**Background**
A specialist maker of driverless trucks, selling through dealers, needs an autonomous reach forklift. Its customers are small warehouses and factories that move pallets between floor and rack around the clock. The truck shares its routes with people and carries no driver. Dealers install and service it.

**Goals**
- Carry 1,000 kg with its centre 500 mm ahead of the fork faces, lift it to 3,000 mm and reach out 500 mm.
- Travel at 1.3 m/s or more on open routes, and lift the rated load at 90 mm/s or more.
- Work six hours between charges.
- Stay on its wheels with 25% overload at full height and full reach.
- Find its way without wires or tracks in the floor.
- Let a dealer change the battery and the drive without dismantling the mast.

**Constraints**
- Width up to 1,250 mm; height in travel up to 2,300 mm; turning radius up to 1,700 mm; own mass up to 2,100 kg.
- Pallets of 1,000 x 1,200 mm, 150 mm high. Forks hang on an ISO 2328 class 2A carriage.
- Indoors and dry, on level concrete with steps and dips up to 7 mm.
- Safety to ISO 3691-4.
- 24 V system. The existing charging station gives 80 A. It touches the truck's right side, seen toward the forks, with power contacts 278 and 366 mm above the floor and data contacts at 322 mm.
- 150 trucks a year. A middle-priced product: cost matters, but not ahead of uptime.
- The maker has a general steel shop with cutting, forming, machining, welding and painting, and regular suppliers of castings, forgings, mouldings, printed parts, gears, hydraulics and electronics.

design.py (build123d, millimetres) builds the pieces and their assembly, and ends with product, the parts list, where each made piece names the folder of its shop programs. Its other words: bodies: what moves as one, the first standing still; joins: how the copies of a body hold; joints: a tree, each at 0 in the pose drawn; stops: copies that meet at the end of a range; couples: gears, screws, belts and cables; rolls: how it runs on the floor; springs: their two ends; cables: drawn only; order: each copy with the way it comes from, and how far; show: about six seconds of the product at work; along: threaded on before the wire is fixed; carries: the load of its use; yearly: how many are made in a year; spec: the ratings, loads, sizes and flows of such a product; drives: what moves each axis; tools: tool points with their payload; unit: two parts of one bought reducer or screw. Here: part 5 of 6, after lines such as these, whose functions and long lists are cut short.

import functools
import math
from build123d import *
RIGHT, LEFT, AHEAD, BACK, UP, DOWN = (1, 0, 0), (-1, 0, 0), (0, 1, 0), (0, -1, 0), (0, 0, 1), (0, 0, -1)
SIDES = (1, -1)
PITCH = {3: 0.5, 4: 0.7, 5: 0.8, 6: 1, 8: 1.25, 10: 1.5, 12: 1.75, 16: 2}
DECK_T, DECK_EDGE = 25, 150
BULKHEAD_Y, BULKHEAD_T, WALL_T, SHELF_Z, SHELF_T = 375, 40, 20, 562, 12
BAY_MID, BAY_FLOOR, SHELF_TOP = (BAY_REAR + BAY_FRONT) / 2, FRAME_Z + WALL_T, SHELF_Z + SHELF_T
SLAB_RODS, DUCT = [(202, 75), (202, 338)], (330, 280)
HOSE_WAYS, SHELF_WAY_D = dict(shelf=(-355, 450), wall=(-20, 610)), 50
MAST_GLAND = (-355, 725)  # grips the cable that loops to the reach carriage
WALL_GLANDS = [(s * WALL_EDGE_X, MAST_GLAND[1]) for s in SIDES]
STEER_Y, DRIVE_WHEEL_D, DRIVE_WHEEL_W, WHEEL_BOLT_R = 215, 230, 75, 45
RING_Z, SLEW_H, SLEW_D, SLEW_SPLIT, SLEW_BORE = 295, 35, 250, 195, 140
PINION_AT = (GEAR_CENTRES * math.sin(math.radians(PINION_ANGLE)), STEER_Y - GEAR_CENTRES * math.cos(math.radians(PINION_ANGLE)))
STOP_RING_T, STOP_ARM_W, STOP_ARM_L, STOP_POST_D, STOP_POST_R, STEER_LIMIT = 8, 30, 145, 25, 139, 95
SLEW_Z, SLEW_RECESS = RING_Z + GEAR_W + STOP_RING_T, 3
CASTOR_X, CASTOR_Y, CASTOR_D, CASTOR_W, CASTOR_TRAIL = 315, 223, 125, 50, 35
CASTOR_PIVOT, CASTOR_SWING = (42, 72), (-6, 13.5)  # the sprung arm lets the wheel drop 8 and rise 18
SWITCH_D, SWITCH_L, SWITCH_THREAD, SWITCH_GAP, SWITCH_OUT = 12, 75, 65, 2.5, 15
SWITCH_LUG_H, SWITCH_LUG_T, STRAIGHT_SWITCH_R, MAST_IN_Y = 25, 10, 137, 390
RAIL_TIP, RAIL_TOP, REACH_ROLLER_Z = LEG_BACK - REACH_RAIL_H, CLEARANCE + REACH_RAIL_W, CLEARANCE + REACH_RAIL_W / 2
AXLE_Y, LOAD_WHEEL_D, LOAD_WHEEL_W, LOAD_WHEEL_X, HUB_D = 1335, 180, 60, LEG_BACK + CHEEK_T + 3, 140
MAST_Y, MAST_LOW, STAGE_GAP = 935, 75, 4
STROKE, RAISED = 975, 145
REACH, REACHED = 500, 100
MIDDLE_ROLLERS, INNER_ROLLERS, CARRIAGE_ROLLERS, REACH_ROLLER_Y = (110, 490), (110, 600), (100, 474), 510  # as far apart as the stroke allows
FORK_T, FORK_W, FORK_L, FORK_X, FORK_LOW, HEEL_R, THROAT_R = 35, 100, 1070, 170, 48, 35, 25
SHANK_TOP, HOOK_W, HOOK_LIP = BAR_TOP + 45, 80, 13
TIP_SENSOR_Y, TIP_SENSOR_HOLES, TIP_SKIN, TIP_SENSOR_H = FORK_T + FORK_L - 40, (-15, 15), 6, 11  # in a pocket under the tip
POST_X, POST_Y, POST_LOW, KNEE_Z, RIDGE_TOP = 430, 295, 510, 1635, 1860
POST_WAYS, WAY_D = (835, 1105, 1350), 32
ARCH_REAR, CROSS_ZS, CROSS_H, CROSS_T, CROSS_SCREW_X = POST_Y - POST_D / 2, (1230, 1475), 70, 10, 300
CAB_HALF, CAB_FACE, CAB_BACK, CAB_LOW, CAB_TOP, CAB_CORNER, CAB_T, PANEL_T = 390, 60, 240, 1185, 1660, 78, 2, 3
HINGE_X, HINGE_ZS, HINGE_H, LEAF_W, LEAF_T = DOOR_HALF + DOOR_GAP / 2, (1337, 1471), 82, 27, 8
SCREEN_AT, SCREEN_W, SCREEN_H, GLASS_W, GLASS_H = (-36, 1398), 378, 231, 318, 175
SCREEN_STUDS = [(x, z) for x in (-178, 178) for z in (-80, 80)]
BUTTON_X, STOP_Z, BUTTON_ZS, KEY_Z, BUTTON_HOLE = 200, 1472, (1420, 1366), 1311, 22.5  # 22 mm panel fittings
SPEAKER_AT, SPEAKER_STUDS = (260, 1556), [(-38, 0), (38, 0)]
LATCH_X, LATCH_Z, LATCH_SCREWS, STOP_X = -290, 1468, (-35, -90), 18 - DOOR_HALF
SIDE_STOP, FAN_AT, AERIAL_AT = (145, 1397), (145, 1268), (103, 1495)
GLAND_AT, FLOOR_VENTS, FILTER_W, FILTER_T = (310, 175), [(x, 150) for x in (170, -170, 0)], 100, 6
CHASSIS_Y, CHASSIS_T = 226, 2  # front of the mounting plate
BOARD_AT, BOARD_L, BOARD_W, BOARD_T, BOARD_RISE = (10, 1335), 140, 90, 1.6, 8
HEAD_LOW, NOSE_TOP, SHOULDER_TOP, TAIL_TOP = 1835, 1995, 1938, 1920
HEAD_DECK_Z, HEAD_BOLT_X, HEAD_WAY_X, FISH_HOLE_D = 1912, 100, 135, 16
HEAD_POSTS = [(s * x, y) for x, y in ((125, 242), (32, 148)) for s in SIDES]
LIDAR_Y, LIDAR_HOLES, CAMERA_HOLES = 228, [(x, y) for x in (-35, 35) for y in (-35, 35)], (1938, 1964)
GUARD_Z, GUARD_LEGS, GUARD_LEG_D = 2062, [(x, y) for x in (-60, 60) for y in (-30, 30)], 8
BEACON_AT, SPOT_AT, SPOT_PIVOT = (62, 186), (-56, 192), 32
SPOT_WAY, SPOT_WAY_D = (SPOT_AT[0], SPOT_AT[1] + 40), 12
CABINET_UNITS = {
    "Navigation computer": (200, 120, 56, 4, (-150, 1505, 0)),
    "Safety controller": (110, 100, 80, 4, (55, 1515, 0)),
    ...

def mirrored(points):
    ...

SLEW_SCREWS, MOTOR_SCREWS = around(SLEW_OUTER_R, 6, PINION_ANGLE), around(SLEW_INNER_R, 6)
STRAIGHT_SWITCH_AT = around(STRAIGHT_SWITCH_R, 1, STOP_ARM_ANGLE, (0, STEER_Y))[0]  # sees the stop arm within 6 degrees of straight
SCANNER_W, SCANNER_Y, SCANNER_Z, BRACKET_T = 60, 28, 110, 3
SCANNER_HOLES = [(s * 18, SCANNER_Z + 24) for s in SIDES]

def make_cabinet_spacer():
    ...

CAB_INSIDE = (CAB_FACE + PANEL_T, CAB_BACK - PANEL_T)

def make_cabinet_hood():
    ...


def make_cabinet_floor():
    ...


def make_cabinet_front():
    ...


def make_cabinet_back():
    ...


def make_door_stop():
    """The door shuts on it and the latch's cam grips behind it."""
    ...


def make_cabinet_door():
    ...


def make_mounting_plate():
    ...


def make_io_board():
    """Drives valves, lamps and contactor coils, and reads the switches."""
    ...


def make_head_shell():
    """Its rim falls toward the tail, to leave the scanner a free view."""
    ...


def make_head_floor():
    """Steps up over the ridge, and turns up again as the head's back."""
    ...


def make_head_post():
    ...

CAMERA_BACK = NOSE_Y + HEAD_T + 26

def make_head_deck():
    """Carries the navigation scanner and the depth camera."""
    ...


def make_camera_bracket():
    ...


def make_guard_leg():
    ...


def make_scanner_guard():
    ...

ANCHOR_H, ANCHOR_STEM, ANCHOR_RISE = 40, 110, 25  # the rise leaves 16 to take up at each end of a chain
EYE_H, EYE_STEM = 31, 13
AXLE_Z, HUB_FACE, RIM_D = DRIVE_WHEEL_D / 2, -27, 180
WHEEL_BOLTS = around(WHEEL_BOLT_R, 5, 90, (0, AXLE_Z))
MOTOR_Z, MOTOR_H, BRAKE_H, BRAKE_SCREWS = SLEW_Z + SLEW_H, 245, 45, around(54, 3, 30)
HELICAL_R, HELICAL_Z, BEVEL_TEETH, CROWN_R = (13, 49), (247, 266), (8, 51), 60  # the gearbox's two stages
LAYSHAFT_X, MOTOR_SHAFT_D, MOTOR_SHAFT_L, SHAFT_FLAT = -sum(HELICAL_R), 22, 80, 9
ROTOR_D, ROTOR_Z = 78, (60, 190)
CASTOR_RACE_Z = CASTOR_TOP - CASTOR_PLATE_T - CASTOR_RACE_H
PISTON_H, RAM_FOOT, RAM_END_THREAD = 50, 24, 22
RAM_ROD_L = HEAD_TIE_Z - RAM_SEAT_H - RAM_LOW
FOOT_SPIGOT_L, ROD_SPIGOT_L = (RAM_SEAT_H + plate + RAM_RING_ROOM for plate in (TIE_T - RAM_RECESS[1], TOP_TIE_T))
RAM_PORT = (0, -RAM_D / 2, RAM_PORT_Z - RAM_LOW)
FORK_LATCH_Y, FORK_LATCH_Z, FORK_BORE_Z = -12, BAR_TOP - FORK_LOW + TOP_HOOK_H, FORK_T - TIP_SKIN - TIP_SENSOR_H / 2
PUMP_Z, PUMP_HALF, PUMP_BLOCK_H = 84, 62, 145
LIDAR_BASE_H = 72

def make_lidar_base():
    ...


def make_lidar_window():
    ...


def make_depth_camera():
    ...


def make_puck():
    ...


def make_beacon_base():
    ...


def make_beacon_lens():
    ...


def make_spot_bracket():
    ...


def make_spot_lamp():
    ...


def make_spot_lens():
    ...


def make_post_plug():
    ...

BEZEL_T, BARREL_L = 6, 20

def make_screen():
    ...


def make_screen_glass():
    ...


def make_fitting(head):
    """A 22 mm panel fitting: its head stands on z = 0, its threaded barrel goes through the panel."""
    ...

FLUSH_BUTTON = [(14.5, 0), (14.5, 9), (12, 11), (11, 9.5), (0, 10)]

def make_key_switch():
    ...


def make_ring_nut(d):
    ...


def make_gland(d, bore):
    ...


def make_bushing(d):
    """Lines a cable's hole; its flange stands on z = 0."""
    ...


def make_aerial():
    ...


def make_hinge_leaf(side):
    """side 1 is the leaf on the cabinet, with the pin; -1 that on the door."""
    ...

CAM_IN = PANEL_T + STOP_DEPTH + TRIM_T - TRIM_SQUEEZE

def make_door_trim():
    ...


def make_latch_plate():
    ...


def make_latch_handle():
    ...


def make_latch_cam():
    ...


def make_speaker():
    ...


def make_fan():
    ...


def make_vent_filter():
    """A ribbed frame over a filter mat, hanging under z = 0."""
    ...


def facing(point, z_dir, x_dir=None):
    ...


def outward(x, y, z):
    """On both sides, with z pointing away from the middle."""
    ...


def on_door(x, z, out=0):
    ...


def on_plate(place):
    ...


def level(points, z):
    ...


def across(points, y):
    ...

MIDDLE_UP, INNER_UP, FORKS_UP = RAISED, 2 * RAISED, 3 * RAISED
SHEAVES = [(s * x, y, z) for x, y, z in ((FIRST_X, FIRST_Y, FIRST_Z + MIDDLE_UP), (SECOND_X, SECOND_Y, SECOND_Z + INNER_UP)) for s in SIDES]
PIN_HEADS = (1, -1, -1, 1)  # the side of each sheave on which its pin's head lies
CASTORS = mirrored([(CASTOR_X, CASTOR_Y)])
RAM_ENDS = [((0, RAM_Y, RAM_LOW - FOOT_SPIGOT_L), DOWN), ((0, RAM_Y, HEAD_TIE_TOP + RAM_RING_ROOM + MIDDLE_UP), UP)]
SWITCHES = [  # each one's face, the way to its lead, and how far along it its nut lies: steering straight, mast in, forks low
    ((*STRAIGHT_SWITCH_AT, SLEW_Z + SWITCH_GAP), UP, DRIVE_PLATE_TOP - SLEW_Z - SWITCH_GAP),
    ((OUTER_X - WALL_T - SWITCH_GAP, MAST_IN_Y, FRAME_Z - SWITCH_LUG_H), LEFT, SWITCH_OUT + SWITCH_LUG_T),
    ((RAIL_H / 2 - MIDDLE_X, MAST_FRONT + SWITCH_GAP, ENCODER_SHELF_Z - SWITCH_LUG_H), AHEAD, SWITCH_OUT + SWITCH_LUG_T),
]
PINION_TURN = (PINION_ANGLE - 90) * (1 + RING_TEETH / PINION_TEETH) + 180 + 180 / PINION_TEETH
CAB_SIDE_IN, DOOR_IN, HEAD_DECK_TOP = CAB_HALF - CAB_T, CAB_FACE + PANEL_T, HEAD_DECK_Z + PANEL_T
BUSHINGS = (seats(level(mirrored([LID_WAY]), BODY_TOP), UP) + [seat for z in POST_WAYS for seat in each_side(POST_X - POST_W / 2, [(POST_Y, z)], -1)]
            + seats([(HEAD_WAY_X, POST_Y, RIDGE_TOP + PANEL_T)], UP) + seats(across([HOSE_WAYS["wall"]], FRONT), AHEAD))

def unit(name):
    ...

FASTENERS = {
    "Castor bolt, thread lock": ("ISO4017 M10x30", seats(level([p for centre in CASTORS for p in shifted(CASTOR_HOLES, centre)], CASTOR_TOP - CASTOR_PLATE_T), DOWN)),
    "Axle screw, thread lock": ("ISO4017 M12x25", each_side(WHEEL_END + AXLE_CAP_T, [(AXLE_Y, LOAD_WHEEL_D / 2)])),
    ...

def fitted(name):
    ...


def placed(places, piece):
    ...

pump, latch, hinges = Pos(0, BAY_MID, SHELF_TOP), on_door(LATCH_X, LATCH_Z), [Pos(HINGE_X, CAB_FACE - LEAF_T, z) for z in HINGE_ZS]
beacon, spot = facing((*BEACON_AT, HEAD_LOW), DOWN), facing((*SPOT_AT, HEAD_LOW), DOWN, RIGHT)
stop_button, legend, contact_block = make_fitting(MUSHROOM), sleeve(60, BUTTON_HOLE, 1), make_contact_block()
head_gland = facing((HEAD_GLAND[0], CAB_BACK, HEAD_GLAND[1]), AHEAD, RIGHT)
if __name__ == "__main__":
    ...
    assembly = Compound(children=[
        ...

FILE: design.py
        *placed([Pos(s * POST_X, POST_Y, POST_LOW) for s in SIDES], make_post_plug()),  # Post plug
        *placed([facing(point, way) for point, way in BUSHINGS], make_bushing(WAY_D)),  # Cable bushing
        *fitted("Post bolt"),  # Post bolt
        *placed([facing((x, CAB_BACK, z), AHEAD) for x, z in mirrored([(CROSS_SCREW_X, z) for z in CROSS_ZS])], make_cabinet_spacer()),  # Cabinet spacer
        Pos(0, CAB_INSIDE[1], 0) * make_cabinet_back(),  # Cabinet back-1
        make_cabinet_hood(),  # Cabinet hood-1
        Pos(0, 0, CAB_LOW) * make_cabinet_floor(),  # Cabinet floor-1
        Pos(0, CAB_FACE, 0) * make_cabinet_front(),  # Cabinet front-1
        Pos(0, DOOR_IN, 0) * make_door_stop(),  # Door stop-1
        Pos(STOP_X, DOOR_IN, LATCH_Z) * make_door_trim(),  # Door trim-1
        *fitted("Cabinet screw"),  # Cabinet screw
        *fitted("Plate standoff"),  # Plate standoff
        Pos(0, CHASSIS_Y, 0) * make_mounting_plate(),  # Mounting plate-1
        *fitted("Plate screw, thread lock"),  # Plate screw, thread lock
        unit("Navigation computer"),  # Navigation computer-1
        unit("Safety controller"),  # Safety controller-1
        unit("Converter"),  # Converter-1
        unit("Radio router"),  # Radio router-1
        unit("Terminal strip"),  # Terminal strip-1
        *fitted("Unit nut"),  # Unit nut
        *fitted("Unit screw"),  # Unit screw
        *fitted("Board standoff"),  # Board standoff
        on_plate(BOARD_AT) * Pos(0, 0, BOARD_RISE) * make_io_board(),  # IO board-1
        *fitted("Board screw, thread lock"),  # Board screw, thread lock
        *fitted("Fan stud"),  # Fan stud
        *placed([facing((s * CAB_SIDE_IN, *FAN_AT), (-s, 0, 0), AHEAD) for s in SIDES], make_fan()),  # Fan
        *fitted("Fan nut"),  # Fan nut
        Pos(*FLOOR_VENTS[1], CAB_LOW) * make_vent_filter(),  # Vent filter-1
        *fitted("Filter nut"),  # Filter nut
        *fitted("Filter screw"),  # Filter screw
        *placed([facing((s * CAB_HALF, *AERIAL_AT), (s, 0, 0), (0, s, 0)) for s in SIDES], make_aerial()),  # Aerial
        *fitted("Aerial nut"),  # Aerial nut
        *placed([facing((x, y, CAB_LOW), DOWN) for x, y in mirrored([GLAND_AT])] + [head_gland], make_gland(25, 17)),  # Harness gland
        *placed([Pos(x, y, CAB_LOW + CAB_T) for x, y in mirrored([GLAND_AT])] + [head_gland * Pos(0, 0, -PANEL_T - 5)], make_ring_nut(25)),  # Gland nut
        *placed(outward(CAB_HALF, *SIDE_STOP) + [on_door(BUTTON_X, z) for z in (STOP_Z, KEY_Z)], legend),  # Legend ring
        *placed(outward(CAB_HALF + 1, *SIDE_STOP) + [on_door(BUTTON_X, STOP_Z, 1)], stop_button),  # Emergency stop button
        *placed([on_door(BUTTON_X, z) for z in BUTTON_ZS], make_fitting(FLUSH_BUTTON)),  # Push button
        on_door(BUTTON_X, KEY_Z, 1) * make_key_switch(),  # Key switch-1
        *placed([facing((s * CAB_SIDE_IN, *SIDE_STOP), (-s, 0, 0), AHEAD) for s in SIDES] + [facing((BUTTON_X, DOOR_IN, z), AHEAD, RIGHT) for z in (STOP_Z, *BUTTON_ZS, KEY_Z)], contact_block),  # Contact block
        Pos(0, CAB_FACE, 0) * make_cabinet_door(),  # Cabinet door-1
        *placed(hinges, make_hinge_leaf(1)),  # Frame leaf
        *placed(hinges, make_hinge_leaf(-1)),  # Door leaf
        *fitted("Frame leaf nut"),  # Frame leaf nut
        *fitted("Door leaf nut"),  # Door leaf nut
        *fitted("Frame leaf screw"),  # Frame leaf screw
        *fitted("Door leaf screw"),  # Door leaf screw
        on_door(*SCREEN_AT) * make_screen(),  # Touchscreen-1
        on_door(*SCREEN_AT) * make_screen_glass(),  # Touchscreen glass-1
        *fitted("Screen nut"),  # Screen nut
        *fitted("Speaker stud"),  # Speaker stud
        facing((SPEAKER_AT[0], DOOR_IN, SPEAKER_AT[1]), AHEAD, RIGHT) * make_speaker(),  # Speaker-1
        *fitted("Speaker nut"),  # Speaker nut
        latch * make_latch_plate(),  # Latch plate-1
        latch * make_latch_handle(),  # Latch handle-1
        latch * make_latch_cam(),  # Latch cam-1
        *fitted("Latch screw, thread lock"),  # Latch screw, thread lock
        *fitted("Cam screw, thread lock"),  # Cam screw, thread lock
        # Head
        make_head_floor(),  # Head floor-1
        make_head_shell(),  # Head shell-1
        *fitted("Head bolt"),  # Head bolt
        *fitted("Head nut"),  # Head nut
        beacon * make_beacon_base(),  # Beacon-1
        beacon * make_beacon_lens(),  # Beacon lens-1
        Pos(*BEACON_AT, HEAD_LOW + PANEL_T) * make_ring_nut(22),  # Beacon nut-1
        spot * make_spot_bracket(),  # Spot lamp bracket-1
        spot * make_spot_lamp(),  # Spot lamp-1
        spot * make_spot_lens(),  # Spot lamp lens-1
        *fitted("Spot lamp nut"),  # Spot lamp nut
        Pos(*SPOT_WAY, HEAD_LOW + PANEL_T) * make_bushing(SPOT_WAY_D),  # Lamp bushing-1
        *placed([Pos(x, y, HEAD_LOW + PANEL_T) for x, y in HEAD_POSTS], make_head_post()),  # Head post
        Pos(0, 0, HEAD_DECK_Z) * make_head_deck(),  # Head deck-1
        *fitted("Head deck screw, thread lock"),  # Head deck screw, thread lock
        make_camera_bracket(),  # Camera bracket-1
        Pos(0, CAMERA_BACK, 0) * make_depth_camera(),  # Depth camera-1
        *fitted("Camera screw, thread lock"),  # Camera screw, thread lock
        *placed([Pos(x, LIDAR_Y + y, HEAD_DECK_TOP) for x, y in GUARD_LEGS], make_guard_leg()),  # Guard leg
        Pos(0, LIDAR_Y, GUARD_Z) * make_scanner_guard(),  # Scanner guard-1
        Pos(0, LIDAR_Y, HEAD_DECK_TOP) * make_lidar_base(),  # Navigation lidar-1
        Pos(0, LIDAR_Y, HEAD_DECK_TOP + LIDAR_BASE_H) * make_lidar_window(),  # Navigation lidar window-1
        *fitted("Lidar screw, thread lock"),  # Lidar screw, thread lock
        Pos(0, LIDAR_Y, GUARD_Z + PANEL_T) * make_puck(),  # Satellite aerial-1
    ])


# ---------------------------------------------------------------- product

ORANGE, GREY, BLACK, ZINC, TYRE = "#e2791c paint", "#b4b8bf paint", "#1f2022 paint", "zinc steel", "#a38c2a rubber"
S235, S355, DC01, C45 = "mild steel S235", "structural steel S355", "steel DC01", "steel C45"


def made(material, finish, *names):
    return {name: {"folder": name.lower().replace(" ", "_"), "material": material, "finish": finish} for name in names}


def thread(male, d, points, way, length, pitch=None):
    return [{"male": male, "d": d, "pitch": pitch or PITCH[d], "from": list(p), "to": [a + b * length for a, b in zip(p, way)]} for p in points]


def bought(what, finish, grams, threads=(), material="steel", **more):
    return {"bought": what, "finish": finish, "material": material, "grams": grams, **({"threads": list(threads)} if threads else {}), **more}


ORIGIN = [(0, 0, 0)]
BARREL = thread(True, 22, ORIGIN, DOWN, BARREL_L, 1)
DRIVE_UNIT = "vertical drive gearbox 24:1, helical and spiral bevel stages in oil, taper rollers and lip seals, for a 1.5 kW 3000 rpm motor"
DRIVE_WHEEL = "polyurethane drive wheel 230 x 75, 1500 kg"
SLEWING = "four-point ball slewing bearing 140 x 250 x 35, sealed"
TRACTION = "AC traction motor 24 V 1.5 kW 4.8 N m 3000 rpm"
SERVO = "servo gear motor 24 V 400 W with absolute encoder and planetary gearbox, 46 N m and 75 rpm at its output"
BRAKE = "spring-applied brake 24 V 16 N m with incremental encoder and a second, two-channel safety encoder, PL d"
CASTOR = "sprung swing-arm swivel castor 125 x 50, polyurethane, 600 kg, 0.3 kN at ride height, 25 N/mm, 18 mm up and 8 mm down to its stops"
POWER_PACK = ("hydraulic power pack 24 V 2.2 kW, 7 l/min at 15 MPa and 10 l/min running light, relief 16 MPa, normally shut lift, holding and proportional lowering valves, "
              "4/3 reach valve with its own relief of 4 MPa, CANopen pressure sensor on the lift line, 5 l tank")
LIFT_RAM = "single-acting hydraulic cylinder, bore 63, rod 50, stroke 975, 20 MPa, with hose-burst valve and a spigot at each end"
RAM_SEAT = "hardened spherical washer and seat DIN 6319 C and D for M20, 117 kN"
REACH_RAM = "double-acting hydraulic cylinder, bore 50, rod 28, stroke 500, 16 MPa, with pilot check valves"
WHEEL_BEARING, SHEAVE_BEARING = "ball bearing 6207-2RS 35 x 72 x 17", "sealed double-row roller bearing for sheaves SL04 5005-PP 25 x 47 x 30, static rating 65 kN"
OBSTACLE, LIDAR = "obstacle laser scanner 270 deg, 24 V 4 W", "navigation lidar 360 deg, 24 V 10 W"
SCREEN, HINGE, LATCH = "touchscreen 15.6 inch, 24 V 18 W", "butt hinge 82 x 54, black", "swing handle latch with key"
BEACON, SPOT = "green warning beacon with LEDs, 24 V 3 W", "blue spot lamp with LEDs, 24 V 6 W, on a tilting friction bracket"

PIECES = {
    **made(S355, GREY, "Hull", "Deck", "Drive wall", "Bulkhead", "Battery floor", "Pump shelf", "Front wall", "Reach rail", "Leg gusset", "Leg beam", "Wheel cheek", "Load axle", "Clevis lug", "Rail end", "Drive plate", "Right hatch", "Left hatch"),
    **made(S355, "blackened steel", "Stop ring", "Stop post"),
    **made(S355, BLACK, "Mast base", "Reach cheek", "Outer upright", "Outer tie", "Mast yoke", "Reach stub", "Roller stub", "Sensor arm", "Middle upright", "Foot tie", "Anchor tie", "Head tie", "Inner upright", "Inner tie",
           "Mast cap", "Sheave lug", "Carriage cheek", "Anchor bar", "Carriage plate", "Carriage post"),
    **made(S235, BLACK, "Counterweight", "Elbow fork", "Switch lug", "Carriage wing", "Backrest foot", "Backrest hoop", "Backrest rail", "Backrest bar",
           "Encoder shelf", "Junction pad", "Cable arm", "Wire lug", "Sensor plate"),
    **made(S235, GREY, "Bumper carrier", "Bumper rim", "Bumper post", "Well weight", "Wheel guard"),
    **made(S235, ORANGE, "Post", "Rafter", "Ridge", "Post foot", "Cross bar", "Cabinet spacer", "Guard leg", "Ridge bush", "Head post"),
    **made(S235, ZINC, "Wheel spacer", "Axle cap", "Block sleeve", "Buffer spacer", "Gear guard post", "Ram strap"),
    **made(DC01, ORANGE, "Battery lid", "Cabinet back", "Cabinet hood", "Cabinet floor", "Cabinet front", "Door stop", "Cabinet door", "Head floor", "Head shell", "Head deck", "Camera bracket", "Scanner guard"),
    **made(DC01, BLACK, "Charging box", "Scanner bracket", "Cable trough"),
    **made(DC01, ZINC, "Cover stay", "Gear guard"),
    **made("galvanised steel DX51D", ZINC, "Mounting plate", "Castor shim"),
    **made(C45, "blackened steel", "Ring gear", "Wheel hub"),
    **made(C45, ZINC, "Sheave"),
    **made("alloy steel 42CrMo4", "blackened steel", "Steering pinion", "Sheave pin", "Clevis pin"),
    **made("aluminium 5052-H32", "aluminium", "Right heat plate", "Left heat plate"),
    **made("copper", "copper", "Charging strip", "Pilot contact", "Charging terminal"),
    **made("acetal (POM)", "#3f9448 plastic", "Charging block"),
    **made("acetal (POM)", "black plastic", "Battery liner"),
    **made("ABS", ORANGE, "Rear cover"),
    **made("PA12", ORANGE, "Cover cap"),
    **made("ABS", "black plastic", "Cover tongue"),
    **made("FR4", "green", "IO board"),
    **{name: {"bought": catalogue} for name, (catalogue, _) in FASTENERS.items()},
    "Clevis clip": {"bought": "DIN6799 12"},
    "Lead gland": {"bought": "GLAND M12", "finish": "black plastic"},
    "Sheave circlip": bought("circlip DIN 471 25 x 1.2", "blackened steel", 2, material="spring steel", flexible=True),
    "Sheave washer": bought("shim washer DIN 988 25 x 35 x 0.5", "steel", 2),
    "Sheave snap ring": bought("snap ring WRE47", "blackened steel", 3, material="spring steel", flexible=True),
    "Pinion washer": bought("shaft end washer 6.6 x 28 x 3", ZINC, 14),
    "Pinion key": bought("parallel key DIN 6885 6 x 6 x 20", "steel", 6),
    "Wheel bearing inner": bought(WHEEL_BEARING, "steel", 110),
    "Wheel bearing outer": bought(WHEEL_BEARING, "steel", 180),
    "Sheave bearing inner": bought(SHEAVE_BEARING, "steel", 80),
    "Sheave bearing outer": bought(SHEAVE_BEARING, "steel", 150),
    "Mast roller": bought("mast roller bearing 40 x 78 x 23, sealed", "steel", 600),
    "Reach roller": bought("mast roller bearing 45 x 88 x 30, sealed", "steel", 1050),
    "Roller shims": bought("pack of shim washers DIN 988 40 x 50, of 0.2, 0.5 and 1 mm", "steel", 15),
    "Reach shims": bought("pack of shim washers DIN 988 45 x 55, of 0.2, 0.5 and 1 mm", "steel", 18),
    "Ram seat": bought(RAM_SEAT, "blackened steel", 31),
    "Ram washer": bought(RAM_SEAT, "blackened steel", 23),
    "Ram ring": bought("rubber washer 21 x 36 x 5", "black rubber", 4, material="rubber NBR"),
    "Ram cap": bought("shaft end washer 11 x 36 x 4", ZINC, 29),
    "Fork": bought("forged fork 35 x 100 x 1070, ISO 2328 class 2A, 650 kg at 500 mm, proof tested, with sensor pocket and cable bore", BLACK, 39000,
                   thread(False, 20, [(0, FORK_LATCH_Y, FORK_LATCH_Z)], DOWN, 22, 1.5)),
    "Fork latch": bought("spring latch M20 x 1.5 for class 2 forks", ZINC, 150, thread(True, 20, ORIGIN, DOWN, 20, 1.5)),
    "Ram elbow": bought("adjustable standpipe with swivel elbow, M16 x 1.5 to DN8 hose, 25 MPa", ZINC, 480, thread(True, 16, ORIGIN, DOWN, 12, 1.5)),
    "Pump elbow": bought("long swivel elbow, M16 x 1.5 to DN8 hose, 25 MPa", ZINC, 260, thread(True, 16, ORIGIN, DOWN, 12, 1.5)),
    "Chain anchor": bought("leaf chain anchor bolt M12 class 10.9 for LH1044", ZINC, 200, thread(True, 12, [(0, 0, -3)], DOWN, ANCHOR_STEM - 3)),
    "Wire eye": bought("eye bolt DIN 580 M6", ZINC, 30, thread(True, 6, ORIGIN, DOWN, EYE_STEM)),
    "Cable clamp": bought("twin clamp DIN 3015-3 for 6 mm, on a steel weld plate", "black plastic", 70),
    "Trunk clamp": bought("clamp DIN 3015-1 for 9 mm, on a steel weld plate", "black plastic", 70),
    "Cable lug": bought("crimp lug 16 mm2 for M8", "copper", 10, material="copper"),
    "Door trim": bought("self-adhesive rubber edge trim 6 x 8", "black rubber", 4, material="rubber EPDM"),
    "Load tyre": bought("bonded polyurethane tread 180 x 60, 1400 kg", TYRE, 1400, material="polyurethane"),
    "Reach buffer": bought("rubber buffer 20 x 25 with a tapped steel base M6", "black rubber", 18, thread(False, 6, ORIGIN, UP, 8), "rubber"),
    "Castor plate": bought(CASTOR, ZINC, 1350),
    "Castor fork": bought(CASTOR, BLACK, 1100),
    "Castor arm": bought(CASTOR, BLACK, 750),
    "Castor spring": bought(CASTOR, "blackened steel", 70, material="spring steel"),
    "Castor hub": bought(CASTOR, BLACK, 1700),
    "Castor tyre": bought(CASTOR, TYRE, 300, material="polyurethane"),
    "Drive gearbox": bought(DRIVE_UNIT, BLACK, 18700, thread(False, 8, level(MOTOR_SCREWS, RING_Z), DOWN, 24), "cast iron"),
    "Gearbox pinion": bought(DRIVE_UNIT, "steel", 250),
    "Gearbox layshaft": bought(DRIVE_UNIT, "steel", 1350),
    "Wheel shaft": bought(DRIVE_UNIT, "steel", 3700, thread(False, 10, [(HUB_FACE, y, z) for y, z in WHEEL_BOLTS], LEFT, 17.5)),
    "Drive rim": bought(DRIVE_WHEEL, BLACK, 5200, material="cast iron"),
    "Drive tyre": bought(DRIVE_WHEEL, TYRE, 1400, material="polyurethane"),
    "Slewing bearing inner": bought(SLEWING, "steel", 3800),
    "Slewing bearing outer": bought(SLEWING, "steel", 5100, thread(False, 8, level(SLEW_SCREWS, 0), UP, SLEW_H)),
    "Traction motor": bought(TRACTION, "aluminium", 11500, thread(False, 6, level(BRAKE_SCREWS, MOTOR_H), DOWN, 14)),
    "Traction rotor": bought(TRACTION, "steel", 5500),
    "Traction brake": bought(BRAKE, "blackened steel", 3000),
    "Traction encoder": bought(BRAKE, "black plastic", 150, material="ABS"),
    "Steering motor": bought(SERVO, "#2b2d31 paint", 4400, material="aluminium"),
    "Steering shaft": bought(SERVO, "steel", 300, thread(False, 6, [(0, 0, 0.5)], UP, 16.5)),
    "Traction controller": bought("AC motor controller 24 V 250 A, CANopen, with brake output and safe torque off", "black plastic", 1900, material="aluminium"),
    "Steering drive": bought("servo drive 24 V 60 A peak, CANopen", "#24508c paint", 500, material="aluminium"),
    "Pump controller": bought("DC pump controller 24 V 200 A, CANopen", "black plastic", 700, material="aluminium"),
    "Main contactor": bought("DC contactor 24 V 400 A, coil 0.5 A", "black plastic", 650, material="PBT"),
    "Charge contactor": bought("DC contactor 24 V 100 A, coil 0.3 A", "black plastic", 400, material="PBT"),
    "Main fuse": bought("fuse block with one inlet and three fused studs: 300 A, 100 A and 20 A", "#b02a20 plastic", 380, material="PBT"),
    "Drive fuse": bought("fuse block with one inlet and three fused studs: 150 A, 150 A and 40 A", "#b02a20 plastic", 380, material="PBT"),
    "Minus busbar": bought("busbar 400 A with four studs", "black plastic", 240, material="PBT"),
    "Body junction box": bought("distribution box with 24 keyed sockets and a blade fuse for each outlet, 24 V 20 A", "#8d9094 plastic", 480, material="PA6"),
    "Mast junction box": bought("sensor junction box with six M12 sockets and an Ethernet feed-through", "black plastic", 150, material="PA6"),
    "Fork junction box": bought("sensor junction box with five keyed sockets", "black plastic", 130, material="PA6"),

    "Pump and valve block": bought(POWER_PACK, "aluminium", 7800, thread(False, 16, [(HOSE_WAYS["wall"][0], PUMP_HALF, HOSE_WAYS["wall"][1] - SHELF_TOP)], BACK, 14, 1.5), "aluminium"),
    "Pump motor": bought(POWER_PACK, BLACK, 11000),
    "Oil tank": bought(POWER_PACK, "#e4e0cf plastic", 5200, material="HDPE"),
    "Battery": bought("LiFePO4 battery 24 V 160 Ah with management board, protection, thermistor, flying leads and pull handle", "#2d4f7c paint", 52000),
    "Battery socket": bought("keyed panel socket for a battery plug, two poles of 320 A and two pilot contacts", "#8d9094 plastic", 180, material="PA6"),
    "Battery plug": bought("keyed, latching battery plug, two poles of 320 A and two pilot contacts", "#8d9094 plastic", 200, material="PA6"),
    "Reach cylinder": bought(REACH_RAM, BLACK, 6500),
    "Reach rod": bought(REACH_RAM, "chrome", 3500),
    "Lift cylinder": bought(LIFT_RAM, BLACK, 12500, thread(False, 10, [(0, 0, -FOOT_SPIGOT_L)], UP, RAM_END_THREAD) + thread(False, 16, [RAM_PORT], AHEAD, 14, 1.5)),
    "Lift rod": bought(LIFT_RAM, "chrome", 22400, thread(False, 10, [(0, 0, RAM_ROD_L + ROD_SPIGOT_L)], DOWN, RAM_END_THREAD)),
    "Safety switch": bought("inductive safety switch M12 x 1, 24 V, two safety outputs, PL d, range 4 mm", "steel", 35, thread(True, SWITCH_D, ORIGIN, UP, SWITCH_THREAD, 1)),
    "Switch nut": bought("lock nut M12 x 1", ZINC, 6, thread(False, SWITCH_D, ORIGIN, UP, 5, 1)),
    "Reach encoder": bought("draw-wire absolute encoder 1250 mm, CANopen", "aluminium", 450, material="aluminium"),
    "Lift encoder": bought("draw-wire absolute encoder 3000 mm, CANopen, with 250 mm wire extension", BLACK, 950, material="aluminium"),
    "Obstacle scanner": bought(OBSTACLE, "#2f72b8 paint", 170, thread(False, 4, [(x, SCANNER_W / 2, z - SCANNER_Z) for x, z in SCANNER_HOLES], BACK, 8), "aluminium"),
    "Obstacle scanner window": bought(OBSTACLE, "black plastic", 80, material="PC"),
    "Navigation lidar": bought(LIDAR, BLACK, 600, thread(False, 5, level(LIDAR_HOLES, 0), UP, 10), "aluminium"),
    "Navigation lidar window": bought(LIDAR, "#4a1512 plastic", 200, material="PC"),
    "Depth camera": bought("depth camera 5 V 2 W, USB 3", "black plastic", 75, thread(False, 4, [(0, 0, z) for z in CAMERA_HOLES], BACK, 8), "aluminium"),
    "Side sensor": bought("distance photocell 24 V, looks along the right leg", "black plastic", 90, thread(False, 4, [(s * 9, 0, 0) for s in SIDES], UP, 9), "aluminium"),
    "Pallet camera": bought("pallet camera 24 V 2 W, Ethernet", "black plastic", 90, material="aluminium"),
    "Pallet sensor": bought("pallet-in-place photocell 24 V", "black plastic", 60, material="ABS"),
    "Fork tip photocell": bought("fork tip photocell 24 V with two safety outputs", "steel", 40, thread(False, 4, [(0, y, 0) for y in TIP_SENSOR_HOLES], DOWN, 8)),
    "Satellite aerial": bought("satellite aerial on a magnet foot", "black plastic", 70, material="ABS"),
    "Bumper edge": bought("self-adhesive safety contact edge 25 x 30, two channels", "black rubber", 1100, material="rubber EPDM"),
    "Leg edge": bought("self-adhesive safety contact edge 25 x 30 x 690, two channels", "black rubber", 350, material="rubber EPDM"),
    "Wall edge": bought("self-adhesive safety contact edge 25 x 30 x 420, two channels", "black rubber", 220, material="rubber EPDM"),
    "Post plug": bought("ribbed tube plug 60 x 40", "#e2791c plastic", 15, material="LDPE"),
    "Navigation computer": bought("fanless navigation computer 24 V 45 W", "#3a3d42 paint", 1600, material="aluminium"),
    "Safety controller": bought("two-channel safety controller 24 V 6 W with speed and direction monitor and relay outputs of 6 A", "#e8c516 plastic", 450, material="PC"),
    "Converter": bought("isolated DC converter 24 V to 24 V 200 W", "aluminium", 600, material="aluminium"),
    "Radio router": bought("Wi-Fi and 5G router with Ethernet switch, 24 V 8 W, external aerials", "#4c6a86 paint", 400, material="aluminium"),
    "Terminal strip": bought("fused terminal strip with 14 keyed sockets, key relay and Ethernet feed-through", "#8d9094 plastic", 260, material="PA6"),
    "Fan": bought("fan 92 x 25, 24 V 2 W", "black plastic", 95, material="PBT"),
    "Vent filter": bought("filter guard for a 92 mm fan opening, with its mat", "black plastic", 30, material="ABS"),
    "Speaker": bought("speaker 66 mm 8 ohm 5 W", "black plastic", 130),
    "Aerial": bought("whip aerial with bulkhead stud", "black plastic", 25, thread(True, 6, ORIGIN, DOWN, 10), "ABS"),
    "Harness gland": bought("cable gland M25", "black plastic", 22, thread(True, 25, ORIGIN, DOWN, 8, 1.5), "PA6"),
    "Mast cable gland": bought("cable gland M16 for cables of 4.5 to 10 mm", "black plastic", 8, thread(True, 16, ORIGIN, DOWN, 8, 1.5), "PA6"),
    "Cable bushing": bought("split, barbed cable bushing for a 32 mm hole", "black plastic", 2, material="PA6"),
    "Shelf bushing": bought("split, barbed cable bushing for a 50 mm hole", "black plastic", 3, material="PA6"),
    "Wing bushing": bought("split, barbed cable bushing for a 20 mm hole", "black plastic", 1, material="PA6"),
    "Lamp bushing": bought("split, barbed cable bushing for a 12 mm hole", "black plastic", 1, material="PA6"),
    "Gland nut": bought("gland nut M25", "black plastic", 4, thread(False, 25, ORIGIN, UP, 5, 1.5), "PA6"),
    "Legend ring": bought("legend ring 60 mm", "#ecd020 plastic", 3, material="ABS"),
    "Emergency stop button": bought("emergency stop button 22 mm, twist to reset", "#b5202a plastic", 35, BARREL, "PA6"),
    "Push button": bought("push button 22 mm", "black plastic", 18, BARREL, "PA6"),
    "Key switch": bought("key switch 22 mm", "black plastic", 45, BARREL, "PA6"),
    "Contact block": bought("ring nut with two-channel contact block 24 V", "#55585d plastic", 30, thread(False, 22, ORIGIN, UP, BARREL_L + 2, 1), "PA6"),
    "Frame leaf": bought(HINGE, BLACK, 90, material="zinc"),
    "Door leaf": bought(HINGE, BLACK, 75, material="zinc"),
    "Touchscreen": bought(SCREEN, "black plastic", 2600, thread(True, 4, level(SCREEN_STUDS, 0), DOWN, 10), "aluminium"),
    "Touchscreen glass": bought(SCREEN, "#8fa9e6 plastic", 210, material="glass"),
    "Latch plate": bought(LATCH, "#d5d7da paint", 150, thread(False, 4, [(0, y, 0) for y in LATCH_SCREWS], UP, 7), "zinc"),
    "Latch handle": bought(LATCH, "chrome", 70, thread(False, 4, [(0, 0, -CAM_IN - 2.8)], UP, 9), "zinc"),
    "Latch cam": bought("latch cam 50 mm", ZINC, 22),
    "Beacon": bought(BEACON, "#c9ccd2 plastic", 70, thread(True, 22, ORIGIN, DOWN, 16, 1), "ABS"),
    "Beacon lens": bought(BEACON, "#6df08a plastic", 35, material="PC"),
    "Beacon nut": bought("ring nut M22 x 1", "black plastic", 4, thread(False, 22, ORIGIN, UP, 5, 1), "PA6"),
    "Spot lamp bracket": bought(SPOT, BLACK, 60, thread(True, 8, ORIGIN, DOWN, 14)),
    "Spot lamp": bought(SPOT, BLACK, 260, material="aluminium"),
    "Spot lamp lens": bought(SPOT, "#4a3cf5 plastic", 40, material="PC"),
}
PIECES["Deck"]["threads"] = thread(False, 16, level(SLAB_RODS, 0), UP, DECK_T)
PIECES["Drive plate"]["threads"] = thread(False, SWITCH_D, [(*STRAIGHT_SWITCH_AT, 0)], UP, DECK_T, 1)
PIECES["Switch lug"]["threads"] = thread(False, SWITCH_D, ORIGIN, UP, SWITCH_LUG_T, 1)
PIECES["Front wall"]["threads"] = thread(False, 16, across([MAST_GLAND], 0), AHEAD, WALL_T, 1.5) + thread(False, 12, across(WALL_GLANDS, 0), AHEAD, WALL_T, 1.5)


def some(name, *numbers):
    return [f"{name}-{k}" for k in numbers]


def one(*names):
    return [f"{name}-1" for name in names]


def pair(*names):
    return [copy for name in names for copy in some(name, 1, 2)]


def every(*names):
    return [copy for name in names for copy in some(name, *range(1, len(FASTENERS[name][1]) + 1))]


def joined(kind, firsts, seconds):
    """Copy to copy down both lists; a single second goes with every first."""
    return [[a, b, kind] for a, b in zip(firsts, seconds * len(firsts) if len(seconds) == 1 else seconds)]


def put(copies, way=None, travel=0):
    return {"put": copies, **({"from": list(way), "travel": travel} if way else {})}


def from_sides(copies, travel, way=1):
    """The right copies from the right, the left ones from the left."""
    return [put(copies[k::2], (way * s, 0, 0), travel) for k, s in enumerate(SIDES)]


def fasten(name, numbers=None, back=1):
    """One step for each way that these fasteners come from."""
    catalogue, places = FASTENERS[name]
    travel = float(catalogue.partition("x")[2] or 25) + 5
    chosen = [(k, way) for k, (_, way) in enumerate(places, 1) if not numbers or k in numbers]
    return [put(some(name, *(k for k, w in chosen if w == way)), [back * v for v in way], travel) for way in dict.fromkeys(w for _, w in chosen)]


def along(copies, *path):
    return {"put": copies, "path": [list(move) for move in path]}


def through_door(copy, *moves):
    """Into the cabinet by its door opening."""
    return along([copy], *moves, (0, -260, 0))


def group(name, steps, way, travel):
    return [{"group": name, "steps": steps}, put([f"@{name}"], way, travel)]


def stage(first):
    """The four stubs, shim packs and rollers of one stage."""
    return [copy for name in ("Roller stub", "Roller shims", "Mast roller") for copy in some(name, *range(first, first + 4))]


def ram_end(k):
    return [f"{name}-{k}" for name in ("Ram seat", "Ram washer", "Ram ring", "Ram cap", "Ram end screw, thread lock")]


def sheave_mount(*numbers):
    return [copy for k in numbers for copy in (*some("Sheave lug", k, k + 4), f"Sheave washer-{k}", f"Sheave pin-{k}", f"Sheave circlip-{k}", f"Sheave bearing inner-{k}")]


def anchors(*numbers):
    return some("Chain anchor", *numbers) + some("Anchor nut", *numbers) + some("Anchor jam nut", *numbers) + some("Anchor lock nut", *numbers)


HAND, FOUR, TWELVE = {1: "right", 2: "left"}, range(1, 5), range(1, 13)
BODIES = {
    "chassis": ["Hull-1"],
    "drive unit": one("Drive gearbox", "Ring gear", "Stop ring", "Slewing bearing inner", "Traction motor", "Traction brake", "Traction encoder") + every("Motor screw", "Brake screw"),
    "traction rotor": one("Traction rotor", "Gearbox pinion"),
    "layshaft": one("Gearbox layshaft"),
    "drive wheel": one("Wheel shaft", "Drive rim", "Drive tyre") + every("Wheel bolt"),
    "pinion": one("Steering shaft", "Pinion key", "Steering pinion", "Pinion washer", "Pinion screw, thread lock"),
    **{f"{hand} castor": [f"Castor fork-{k}", *some("Castor spring", 2 * k - 1, 2 * k)] for k, hand in HAND.items()},
    **{f"{hand} castor arm": [f"Castor arm-{k}"] for k, hand in HAND.items()},
    **{f"{hand} castor wheel": [f"Castor hub-{k}", f"Castor tyre-{k}"] for k, hand in HAND.items()},
    **{f"{hand} load wheel": [f"Wheel hub-{k}", f"Load tyre-{k}", *some("Wheel bearing outer", k, k + 2)] for k, hand in HAND.items()},
    "outer mast": one("Mast base", "Outer tie", "Mast yoke", "Lift cylinder", "Ram strap", "Ram elbow", "Elbow fork", "Encoder shelf", "Lift encoder", "Junction pad", "Mast junction box", "Sensor arm", "Side sensor", "Reach rod")
    + one("Wire eye", "Cable trough", "Cable clamp", "Trunk clamp") + pair("Reach cheek", "Outer upright") + some("Reach stub", *FOUR) + some("Reach roller", *FOUR) + anchors(1, 2) + some("Clevis lug", 3, 4)
    + some("Reach shims", *FOUR) + ram_end(1) + ["Switch lug-2", "Safety switch-3", "Switch nut-3"]
    + ["Clevis pin-2", "Clevis clip-2"] + every("Ram screw", "Ram nut", "Lift encoder screw, thread lock", "Mast junction screw, thread lock", "Side sensor screw"),
    "middle mast": one("Foot tie", "Anchor tie", "Head tie", "Lift rod", "Cable arm") + ram_end(2) + pair("Middle upright") + stage(1) + sheave_mount(1, 2) + anchors(3, 4) + some("Cable clamp", 2, 3),
    "inner mast": one("Inner tie", "Mast cap") + pair("Inner upright") + stage(5) + sheave_mount(3, 4) + anchors(5, 6) + every("Mast cap screw", "Mast cap dowel"),
    "fork carriage": one("Anchor bar", "Carriage plate", "Backrest hoop", "Backrest rail", "Sensor plate", "Pallet sensor", "Pallet camera", "Fork junction box", "Wing bushing", "Wire lug")
    + pair("Carriage cheek", "Carriage post", "Carriage wing", "Backrest foot", "Fork", "Fork latch", "Fork tip photocell") + some("Backrest bar", *FOUR) + ["Cable clamp-4", "Wire eye-2"] + stage(9) + anchors(7, 8)
    + every("Backrest screw", "Photocell screw, thread lock", "Sensor plate screw", "Pallet sensor screw, nylon patch", "Fork junction screw, thread lock"),
    **{f"sheave {k}": [f"Sheave-{k}", f"Sheave bearing outer-{k}", *some("Sheave snap ring", k, k + 4)] for k in (1, 2, 3, 4)},
    "door": one("Cabinet door", "Touchscreen", "Touchscreen glass", "Speaker", "Key switch", "Latch plate") + pair("Door leaf", "Push button") + some("Legend ring", 3, 4) + ["Emergency stop button-3"] + some("Contact block", 3, 4, 5, 6)
    + every("Door leaf nut", "Door leaf screw", "Screen nut", "Speaker stud", "Speaker nut", "Latch screw, thread lock"),
    "latch": one("Latch handle", "Latch cam", "Cam screw, thread lock"),
    "spot lamp": one("Spot lamp", "Spot lamp lens"),
}

JOINS = [
    # MAG fillet welds, and plug welds from behind at axles and roller stubs: chassis
    *joined("weld", pair("Deck", "Leg gusset") + one("Bulkhead", "Pump shelf", "Front wall"), ["Hull-1"]),
    *joined("weld", pair("Deck", "Drive wall", "Reach rail") + one("Battery floor", "Pump shelf"), ["Bulkhead-1"]),
    *joined("weld", pair("Reach rail"), ["Battery floor-1"]),
    *joined("weld", pair("Reach rail") + one("Battery floor", "Pump shelf"), ["Front wall-1"]),
    *joined("weld", pair("Drive wall"), pair("Deck")),
    *joined("weld", pair("Leg gusset", "Leg beam", "Wheel cheek"), pair("Reach rail") * 3),
    *joined("weld", pair("Load axle", "Wheel guard"), pair("Wheel cheek") * 2),
    *joined("weld", pair("Well weight") * 2, pair("Deck", "Drive wall")),
    *joined("weld", pair("Switch lug"), one("Bulkhead", "Encoder shelf")),
    *joined("weld", pair("Clevis lug"), ["Deck-2"]),
    *joined("weld", ["Bumper rim-1", *some("Bumper post", *FOUR)], ["Bumper carrier-1"]),
    # masts and carriage
    *joined("weld", pair("Reach cheek", "Outer upright") + some("Clevis lug", 3, 4) + one("Elbow fork"), ["Mast base-1"]),
    *joined("weld", pair("Reach cheek"), pair("Outer upright")),
    *(join for tie in one("Outer tie", "Mast yoke") for join in joined("weld", pair("Outer upright"), [tie])),
    ["Sensor arm-1", "Outer upright-1", "weld"], ["Cable arm-1", "Middle upright-2", "weld"],
    *joined("weld", one("Encoder shelf", "Junction pad", "Cable trough"), ["Outer upright-2"]),
    *(join for tie in one("Foot tie", "Anchor tie", "Head tie") for join in joined("weld", pair("Middle upright"), [tie])),
    *joined("weld", pair("Inner upright"), ["Inner tie-1"]),
    *joined("weld", some("Sheave lug", 1, 2, 5, 6), ["Head tie-1"]),
    *joined("weld", some("Sheave lug", 3, 4, 7, 8), ["Mast cap-1"]),
    *joined("weld", some("Reach stub", *FOUR), pair("Reach cheek", "Outer upright")),
    *joined("weld", some("Roller stub", *TWELVE), pair("Middle upright", "Middle upright", "Inner upright", "Inner upright", "Carriage cheek", "Carriage cheek")),
    *joined("weld", pair("Carriage cheek", "Carriage post"), ["Carriage plate-1"]),
    *joined("weld", pair("Carriage wing") + one("Wire lug"), some("Carriage post", 1, 2, 2)),
    *joined("weld", pair("Carriage cheek"), ["Anchor bar-1"]),
    *joined("weld", pair("Backrest foot") + one("Backrest rail") + some("Backrest bar", 1, 2, 3, 4), ["Backrest hoop-1"]),
    *joined("weld", some("Backrest bar", 1, 2, 3, 4), ["Backrest rail-1"]),
    *joined("weld", some("Cable clamp", *FOUR) + one("Trunk clamp"), one("Cable trough", "Cable arm", "Middle upright", "Carriage post") + ["Outer upright-2"]),  # the clamp's weld plate only
    # arch, cabinet and head
    *joined("weld", pair("Rafter", "Post foot"), pair("Post") * 2),
    *joined("weld", pair("Rafter", "Ridge bush"), ["Ridge-1"]),
    *joined("weld", some("Head post", 1, 2, 3, 4), ["Head floor-1"]),
    *(join for bar in pair("Cross bar") for join in joined("weld", pair("Post"), [bar])),
    *joined("weld", some("Cabinet spacer", *FOUR), pair("Cross bar") * 2),
    *joined("weld", one("Cabinet back", "Cabinet floor", "Cabinet front"), ["Cabinet hood-1"]),
    *joined("weld", one("Cabinet back", "Cabinet front"), ["Cabinet floor-1"]),
    ["Door stop-1", "Cabinet front-1", "weld"], ["Head shell-1", "Head floor-1", "weld"], ["Camera bracket-1", "Head deck-1", "weld"],
    *(join for plate in one("Head deck", "Scanner guard") for join in joined("weld", some("Guard leg", 1, 2, 3, 4), [plate])),
    # pressed, glued and clipped
    *joined("press", some("Reach roller", *FOUR) + some("Mast roller", *TWELVE), some("Reach stub", *FOUR) + some("Roller stub", *TWELVE)),
    *joined("press", every("Mast cap dowel"), pair("Inner upright")),
    *joined("solder", pair("Charging terminal"), pair("Charging strip")),
    *joined("press", some("Wheel bearing outer", 1, 2, 3, 4), pair("Wheel hub") * 2),
    *joined("glue", pair("Load tyre"), pair("Wheel hub")),  # a wheel maker casts the tread on the blasted and primed hub
    *joined("snap", some("Sheave snap ring", *range(1, 9)), some("Sheave bearing outer", 1, 2, 3, 4) * 2),
    *joined("press", some("Sheave bearing outer", 1, 2, 3, 4), some("Sheave", 1, 2, 3, 4)),
    *joined("snap", some("Sheave circlip", 1, 2, 3, 4), some("Sheave pin", 1, 2, 3, 4)),
    # the plugs hold by their ribs, and the bushings snap in by their barbs
    *joined("press", pair("Post plug"), pair("Post")),
    *joined("press", some("Cable bushing", *range(1, 11)), one("Battery lid") * 2 + pair("Post") * 3 + one("Head floor", "Front wall")),
    ["Wing bushing-1", "Carriage post-1", "press"], ["Lamp bushing-1", "Head floor-1", "press"], ["Shelf bushing-1", "Pump shelf-1", "press"],
    ["Battery plug-1", "Battery socket-1", "snap"],
    ["Gearbox pinion-1", "Traction rotor-1", "press"],  # the motor's shaft slides into the pinion and drives it by its flat
    # nuts, standoffs and studs are self-clinching: the sheet flows into their knurled necks
    *joined("press", every("Stay nut"), pair("Cover stay")),
    *(join for nuts, sheet in (("Scanner bracket nut", "Scanner bracket"), ("Unit nut", "Mounting plate"), ("Door leaf nut", "Cabinet door"), ("Frame leaf nut", "Cabinet front"), ("Filter nut", "Cabinet floor"))
      for join in joined("press", every(nuts), one(sheet))),
    *joined("press", every("Plate standoff"), ["Cabinet back-1"]),
    *joined("press", every("Board standoff"), ["Mounting plate-1"]),
    *joined("press", every("Fan stud"), ["Cabinet hood-1"]),
    *joined("press", every("Speaker stud"), ["Cabinet door-1"]),
    *joined("glue", pair("Cover tongue"), ["Rear cover-1"]),
    *joined("glue", pair("Leg edge"), pair("Leg beam")),
    *joined("glue", pair("Wall edge"), ["Front wall-1"]),
    ["Door trim-1", "Door stop-1", "glue"], ["Bumper edge-1", "Bumper rim-1", "glue"], ["Satellite aerial-1", "Scanner guard-1", "magnet"],
]


def joint(name, kind, on, moves, at, axis, **more):
    return {"name": name, "type": kind, "on": on, "moves": moves, "at": list(at), "axis": list(axis), **more}


LIFT_RANGE = [-RAISED, STROKE - RAISED]
JOINTS = [
    joint("steering", "hinge", "chassis", "drive unit", (0, STEER_Y, SLEW_Z + SLEW_H / 2), UP, range=[-STEER_LIMIT, STEER_LIMIT]),
    joint("traction", "hinge", "drive unit", "drive wheel", (0, STEER_Y, AXLE_Z), LEFT),
    joint("layshaft", "hinge", "drive unit", "layshaft", (LAYSHAFT_X, STEER_Y, HELICAL_Z[0]), UP),
    joint("traction rotor", "hinge", "drive unit", "traction rotor", (0, STEER_Y, MOTOR_Z + ROTOR_Z[0]), UP),
    joint("pinion", "hinge", "chassis", "pinion", (*PINION_AT, RING_Z), UP),
    *(joint(f"{HAND[k]} castor", "hinge", "chassis", f"{HAND[k]} castor", (x, y, CASTOR_RACE_Z), UP) for k, (x, y) in enumerate(CASTORS, 1)),
    # each castor takes 0.1 to 0.75 kN over its travel, so that a step or a dip leaves the drive wheel its load; it drops to its stop when the truck is jacked up
    *(joint(f"{HAND[k]} castor arm", "hinge", f"{HAND[k]} castor", f"{HAND[k]} castor arm", (x, y + CASTOR_PIVOT[0], CASTOR_PIVOT[1]), LEFT, range=list(CASTOR_SWING))
      for k, (x, y) in enumerate(CASTORS, 1)),
    *(joint(f"{HAND[k]} castor wheel", "hinge", f"{HAND[k]} castor arm", f"{HAND[k]} castor wheel", (x, y - CASTOR_TRAIL, CASTOR_D / 2), LEFT) for k, (x, y) in enumerate(CASTORS, 1)),
    *(joint(f"{HAND[k]} load wheel", "hinge", "chassis", f"{HAND[k]} load wheel", (s * (LOAD_WHEEL_X + LOAD_WHEEL_W / 2), AXLE_Y, LOAD_WHEEL_D / 2), LEFT) for k, s in enumerate(SIDES, 1)),
    joint("reach", "slide", "chassis", "outer mast", (0, MAST_Y, REACH_ROLLER_Z), AHEAD, range=[-REACHED, REACH - REACHED]),
    joint("lift", "slide", "outer mast", "middle mast", (0, MAST_Y, MIDDLE_ROLLERS[1]), UP, range=LIFT_RANGE),
    joint("inner lift", "slide", "middle mast", "inner mast", (0, MAST_Y, INNER_ROLLERS[1] + INNER_UP), UP, range=LIFT_RANGE),
    joint("fork lift", "slide", "inner mast", "fork carriage", (0, MAST_Y, CARRIAGE_ROLLERS[1] + FORKS_UP), UP, range=LIFT_RANGE),
    *(joint(f"sheave {k}", "hinge", "middle mast" if k < 3 else "inner mast", f"sheave {k}", at, RIGHT) for k, at in enumerate(SHEAVES, 1)),
    joint("door", "hinge", "chassis", "door", (HINGE_X, CAB_FACE - LEAF_T, HINGE_ZS[0]), UP, range=[0, 180], after={"latch": 90}, holds_by="hand"),
    # the latch has its own stops a quarter turn apart, and its handle lifts out before it turns
    joint("latch", "hinge", "door", "latch", (LATCH_X, CAB_FACE, LATCH_Z), AHEAD, holds_by=["Latch cam-1", "Door trim-1"]),
    # from 55 degrees on, the beam clears the cabinet and marks the floor 2.2 m or more behind the truck
    joint("spot lamp", "hinge", "chassis", "spot lamp", (*SPOT_AT, HEAD_LOW - SPOT_PIVOT), LEFT, range=[0, 70], holds_by=["Spot lamp bracket-1", "Spot lamp-1"]),
]


def sheave_steps(k):
    side = (PIN_HEADS[k - 1], 0, 0)
    return [*group(f"sheave {k}", [put([f"Sheave-{k}"]), put([f"Sheave bearing outer-{k}", f"Sheave bearing inner-{k}"], RIGHT, 30),
                                   *from_sides(some("Sheave snap ring", k, k + 4), 10)], DOWN, 120),
            put([f"Sheave pin-{k}"], side, 64), *(put([copy], [-v for v in side], 10) for copy in (f"Sheave washer-{k}", f"Sheave circlip-{k}"))]


def roller_steps(first, names=("Roller stub", "Roller shims", "Mast roller")):
    return [step for name in names for step in from_sides(some(name, *range(first, first + 4)), 40)]


def switch_steps(k):
    way = SWITCHES[k - 1][1]
    return [put([f"Safety switch-{k}"], way, SWITCH_L), put([f"Switch nut-{k}"], way, SWITCH_L)]


def ram_end_steps(k):
    way = RAM_ENDS[k - 1][1]
    return [put([f"Ram ring-{k}"], way, 25), put([f"Ram cap-{k}"], way, 25), *fasten("Ram end screw, thread lock", [k])]


def anchor_steps(*numbers):
    made_up = [step for k in numbers for step in group(f"anchor {k}", [put([f"Chain anchor-{k}"]), put([f"Anchor lock nut-{k}"], DOWN, ANCHOR_STEM)], UP, ANCHOR_STEM - ANCHOR_RISE + 5)]
    return [*made_up, put(some("Anchor nut", *numbers), DOWN, 50), put(some("Anchor jam nut", *numbers), DOWN, 40)]


def load_wheel_steps(k):
    out, inward = (SIDES[k - 1], 0, 0), (-SIDES[k - 1], 0, 0)
    bearing = lambda n: [f"Wheel bearing outer-{n}", f"Wheel bearing inner-{n}"]
    return group(f"load wheel {k}", [put([f"Wheel hub-{k}"]), put([f"Load tyre-{k}"], out, 70), put(bearing(k), inward, 30), put([f"Wheel spacer-{k}"], out, 50), put(bearing(k + 2), out, 30)], out, 70)


def fork_step(k):
    """On through the removal slot, and along the bar to its notch."""
    return along([f"Fork-{k}"], (-SIDES[k - 1] * FORK_X, 0, 0), (0, 0, HOOK_LIP + 3), (0, 100, 0))


CHASSIS_STEPS = [
    put(["Hull-1"]), put(["Bulkhead-1"], UP, 620), put(pair("Deck"), UP, 620), put(pair("Drive wall"), UP, 600), put(pair("Well weight"), UP, 620), put([*pair("Clevis lug"), "Switch lug-1"], DOWN, 100),
    put(["Battery floor-1"], AHEAD, 250), put(["Pump shelf-1"], AHEAD, 250), put(["Front wall-1"], AHEAD, 50), put(pair("Reach rail"), DOWN, 120),
    put(pair("Leg gusset"), DOWN, 120), *from_sides(pair("Leg beam"), 80),
    *(step for k, s in enumerate(SIDES, 1) for step in group(f"axle {k}", [put([f"Wheel cheek-{k}"]), put([f"Load axle-{k}"], (s, 0, 0), 30)], AHEAD, 200)), put(pair("Wheel guard"), UP, 80),
]
DRIVE_STEPS = [
    put(one("Drive gearbox", "Gearbox pinion", "Gearbox layshaft", "Wheel shaft")), put(one("Drive rim", "Drive tyre"), RIGHT, 200), *fasten("Wheel bolt"), put(["Gear guard-1"], UP, 60), put(["Ring gear-1"], UP, 60), put(["Stop ring-1"], UP, 30),
    put(one("Slewing bearing inner", "Slewing bearing outer"), UP, 30), *group("drive plate", [put(["Drive plate-1"]), put(pair("Stop post"), DOWN, 20), *fasten("Stop post screw")], UP, 60),
    *fasten("Slewing ring screw"), put(one("Traction motor", "Traction rotor"), UP, 120), *fasten("Motor screw"),
    put(one("Traction brake", "Traction encoder"), UP, 40), *fasten("Brake screw"),
    *group("steering motor", [put(one("Steering motor", "Steering shaft")), put(["Pinion key-1"], (math.cos(math.radians(PINION_TURN)), math.sin(math.radians(PINION_TURN)), 0), 50),
                              put(["Steering pinion-1"], DOWN, 35), put(["Pinion washer-1"], DOWN, 10), *fasten("Pinion screw, thread lock")], UP, 420),
    *fasten("Steering motor screw"), put(pair("Gear guard post"), AHEAD, 40), put(["Gear guard post-3"], BACK, 40), *fasten("Gear guard screw"), *switch_steps(1),
]
CARRIAGE_STEPS = [
    put(["Carriage plate-1"]), *from_sides(pair("Carriage post"), 20), put(pair("Carriage cheek"), BACK, 30), put(["Anchor bar-1"], BACK, 200), put(pair("Carriage wing"), AHEAD, 30), put(["Cable clamp-4", "Wire lug-1", "Wing bushing-1"], BACK, 20),
    *roller_steps(9), put(["Wire eye-2"], DOWN, 20), put(["Fork junction box-1"], DOWN, 200), *fasten("Fork junction screw, thread lock"), *anchor_steps(7, 8),
]
INNER_STEPS = [
    put(["Inner tie-1"]), put(pair("Inner upright"), AHEAD, 150), *roller_steps(5), *anchor_steps(5, 6),
    *group("carriage", CARRIAGE_STEPS, UP, 1400),
]
MIDDLE_STEPS = [
    put(["Head tie-1"]), put(some("Sheave lug", 1, 2, 5, 6), DOWN, 30), put(pair("Middle upright"), AHEAD, 150), put(one("Foot tie", "Anchor tie"), BACK, 60), put(["Cable arm-1"], AHEAD, 20), put(some("Cable clamp", 2, 3), AHEAD, 20),
    *roller_steps(1), *sheave_steps(1), *sheave_steps(2), *anchor_steps(3, 4), *group("inner mast", INNER_STEPS, DOWN, 1600),
    *group("mast cap", [put(["Mast cap-1"]), put(some("Sheave lug", 3, 4, 7, 8), DOWN, 30), *sheave_steps(3), *sheave_steps(4)], UP, 200), *fasten("Mast cap dowel"), *fasten("Mast cap screw"),
]
MAST_STEPS = [
    put(["Mast base-1"]), put([*some("Clevis lug", 3, 4), "Elbow fork-1"], UP, 30), *from_sides(pair("Reach cheek"), 30), put(pair("Outer upright"), AHEAD, 150), put(one("Outer tie", "Mast yoke"), BACK, 150),
    put(["Sensor arm-1"], RIGHT, 20), put(one("Junction pad", "Trunk clamp", "Cable trough"), LEFT, 20), put(one("Cable clamp", "Encoder shelf"), AHEAD, 20), put(["Switch lug-2"], DOWN, 20), put(["Wire eye-1"], UP, 20),
    *roller_steps(1, ("Reach stub", "Reach shims", "Reach roller")), *anchor_steps(1, 2), put(["Lift encoder-1"], UP, 30), *fasten("Lift encoder screw, thread lock"),
    put(["Mast junction box-1"], LEFT, 30), *fasten("Mast junction screw, thread lock"),
    put(one("Ram seat", "Ram washer"), UP, 20), put(one("Lift cylinder", "Lift rod"), UP, 1500), *ram_end_steps(1), along(["Ram elbow-1"], (0, -20, 0), (0, 0, 30), (0, -300, 0)), put(["Ram seat-2", "Ram washer-2"], UP, 90),
    *group("middle mast", MIDDLE_STEPS, UP, 1600), *ram_end_steps(2), *switch_steps(3),
    put(["Ram nut-3"], DOWN, 80), *fasten("Ram screw"),
    *group("ram strap", [put(["Ram strap-1"]), put(pair("Ram nut"), BACK, 90)], AHEAD, 220), *fasten("Ram nut", [4, 5]),
    put(["Side sensor-1"], UP, 30), *fasten("Side sensor screw"),
]
PANEL_STEPS = [
    put(["Mounting plate-1"]), *fasten("Unit nut"), *fasten("Board standoff", back=-1), put(one(*CABINET_UNITS, "IO board"), BACK, 30), *fasten("Unit screw"), *fasten("Board screw, thread lock"),
]
DOOR_STEPS = [
    put(["Cabinet door-1"]), *fasten("Door leaf nut"), *fasten("Speaker stud", back=-1), put(["Speaker-1"], AHEAD, 20), *fasten("Speaker nut"), put(one("Touchscreen", "Touchscreen glass"), BACK, 60), *fasten("Screen nut"),
    put(some("Legend ring", 3, 4), BACK, 10), put(["Emergency stop button-3", "Key switch-1", *pair("Push button")], BACK, 30), put(some("Contact block", 3, 4, 5, 6), AHEAD, 30),
    put(one("Latch plate", "Latch handle"), BACK, 20), *fasten("Latch screw, thread lock"),
    *(put([f"Frame leaf-{k}", f"Door leaf-{k}"], BACK, 20) for k in (1, 2)), *fasten("Door leaf screw"),
]
CABINET_STEPS = [
    put(["Cabinet front-1"]), *fasten("Frame leaf nut"), put(["Door stop-1"], AHEAD, 10), put(["Door trim-1"], AHEAD, 10), put(["Cabinet hood-1"], AHEAD, 20), put(["Cabinet floor-1"], DOWN, 20), *fasten("Filter nut"), put(["Cabinet back-1"], AHEAD, 20),
    put(["Vent filter-1"], DOWN, 20), *fasten("Filter screw"),
    *fasten("Plate standoff", back=-1), *fasten("Fan stud", back=-1), *from_sides(pair("Aerial"), 20), *from_sides(pair("Legend ring"), 10), *from_sides(pair("Emergency stop button"), 30),
    *(through_door(copy, (-s * 120, 0, 0), (0, 0, 20)) for k, s in enumerate(SIDES, 1) for copy in (f"Fan-{k}", *some("Fan nut", 2 * k - 1, 2 * k), f"Aerial nut-{k}", f"Contact block-{k}")),
    put(pair("Harness gland"), DOWN, 20), put(["Harness gland-3"], AHEAD, 20), *(through_door(copy, (0, 0, 60), (-s * 40, 0, 0)) for copy, s in zip(pair("Gland nut"), SIDES)), through_door("Gland nut-3", (0, -20, 0), (-60, 0, 0)),
]
HEAD_DECK_STEPS = [
    put(["Head deck-1"]), put(["Camera bracket-1", *some("Guard leg", 1, 2, 3, 4)], UP, 20), put(["Scanner guard-1"], UP, 20), put(["Depth camera-1"], BACK, 40), *fasten("Camera screw, thread lock"),
    put(one("Navigation lidar", "Navigation lidar window"), AHEAD, 160), *fasten("Lidar screw, thread lock"), put(["Satellite aerial-1"], UP, 20),
]
HEAD_STEPS = [
    put(["Head floor-1"]), put([*some("Head post", 1, 2, 3, 4), "Lamp bushing-1"], UP, 20), put(["Head shell-1"], UP, 100), put(one("Beacon", "Beacon lens"), DOWN, 30), put(["Beacon nut-1"], UP, 30), put(one("Spot lamp bracket", "Spot lamp", "Spot lamp lens"), DOWN, 30), *fasten("Spot lamp nut"),
]
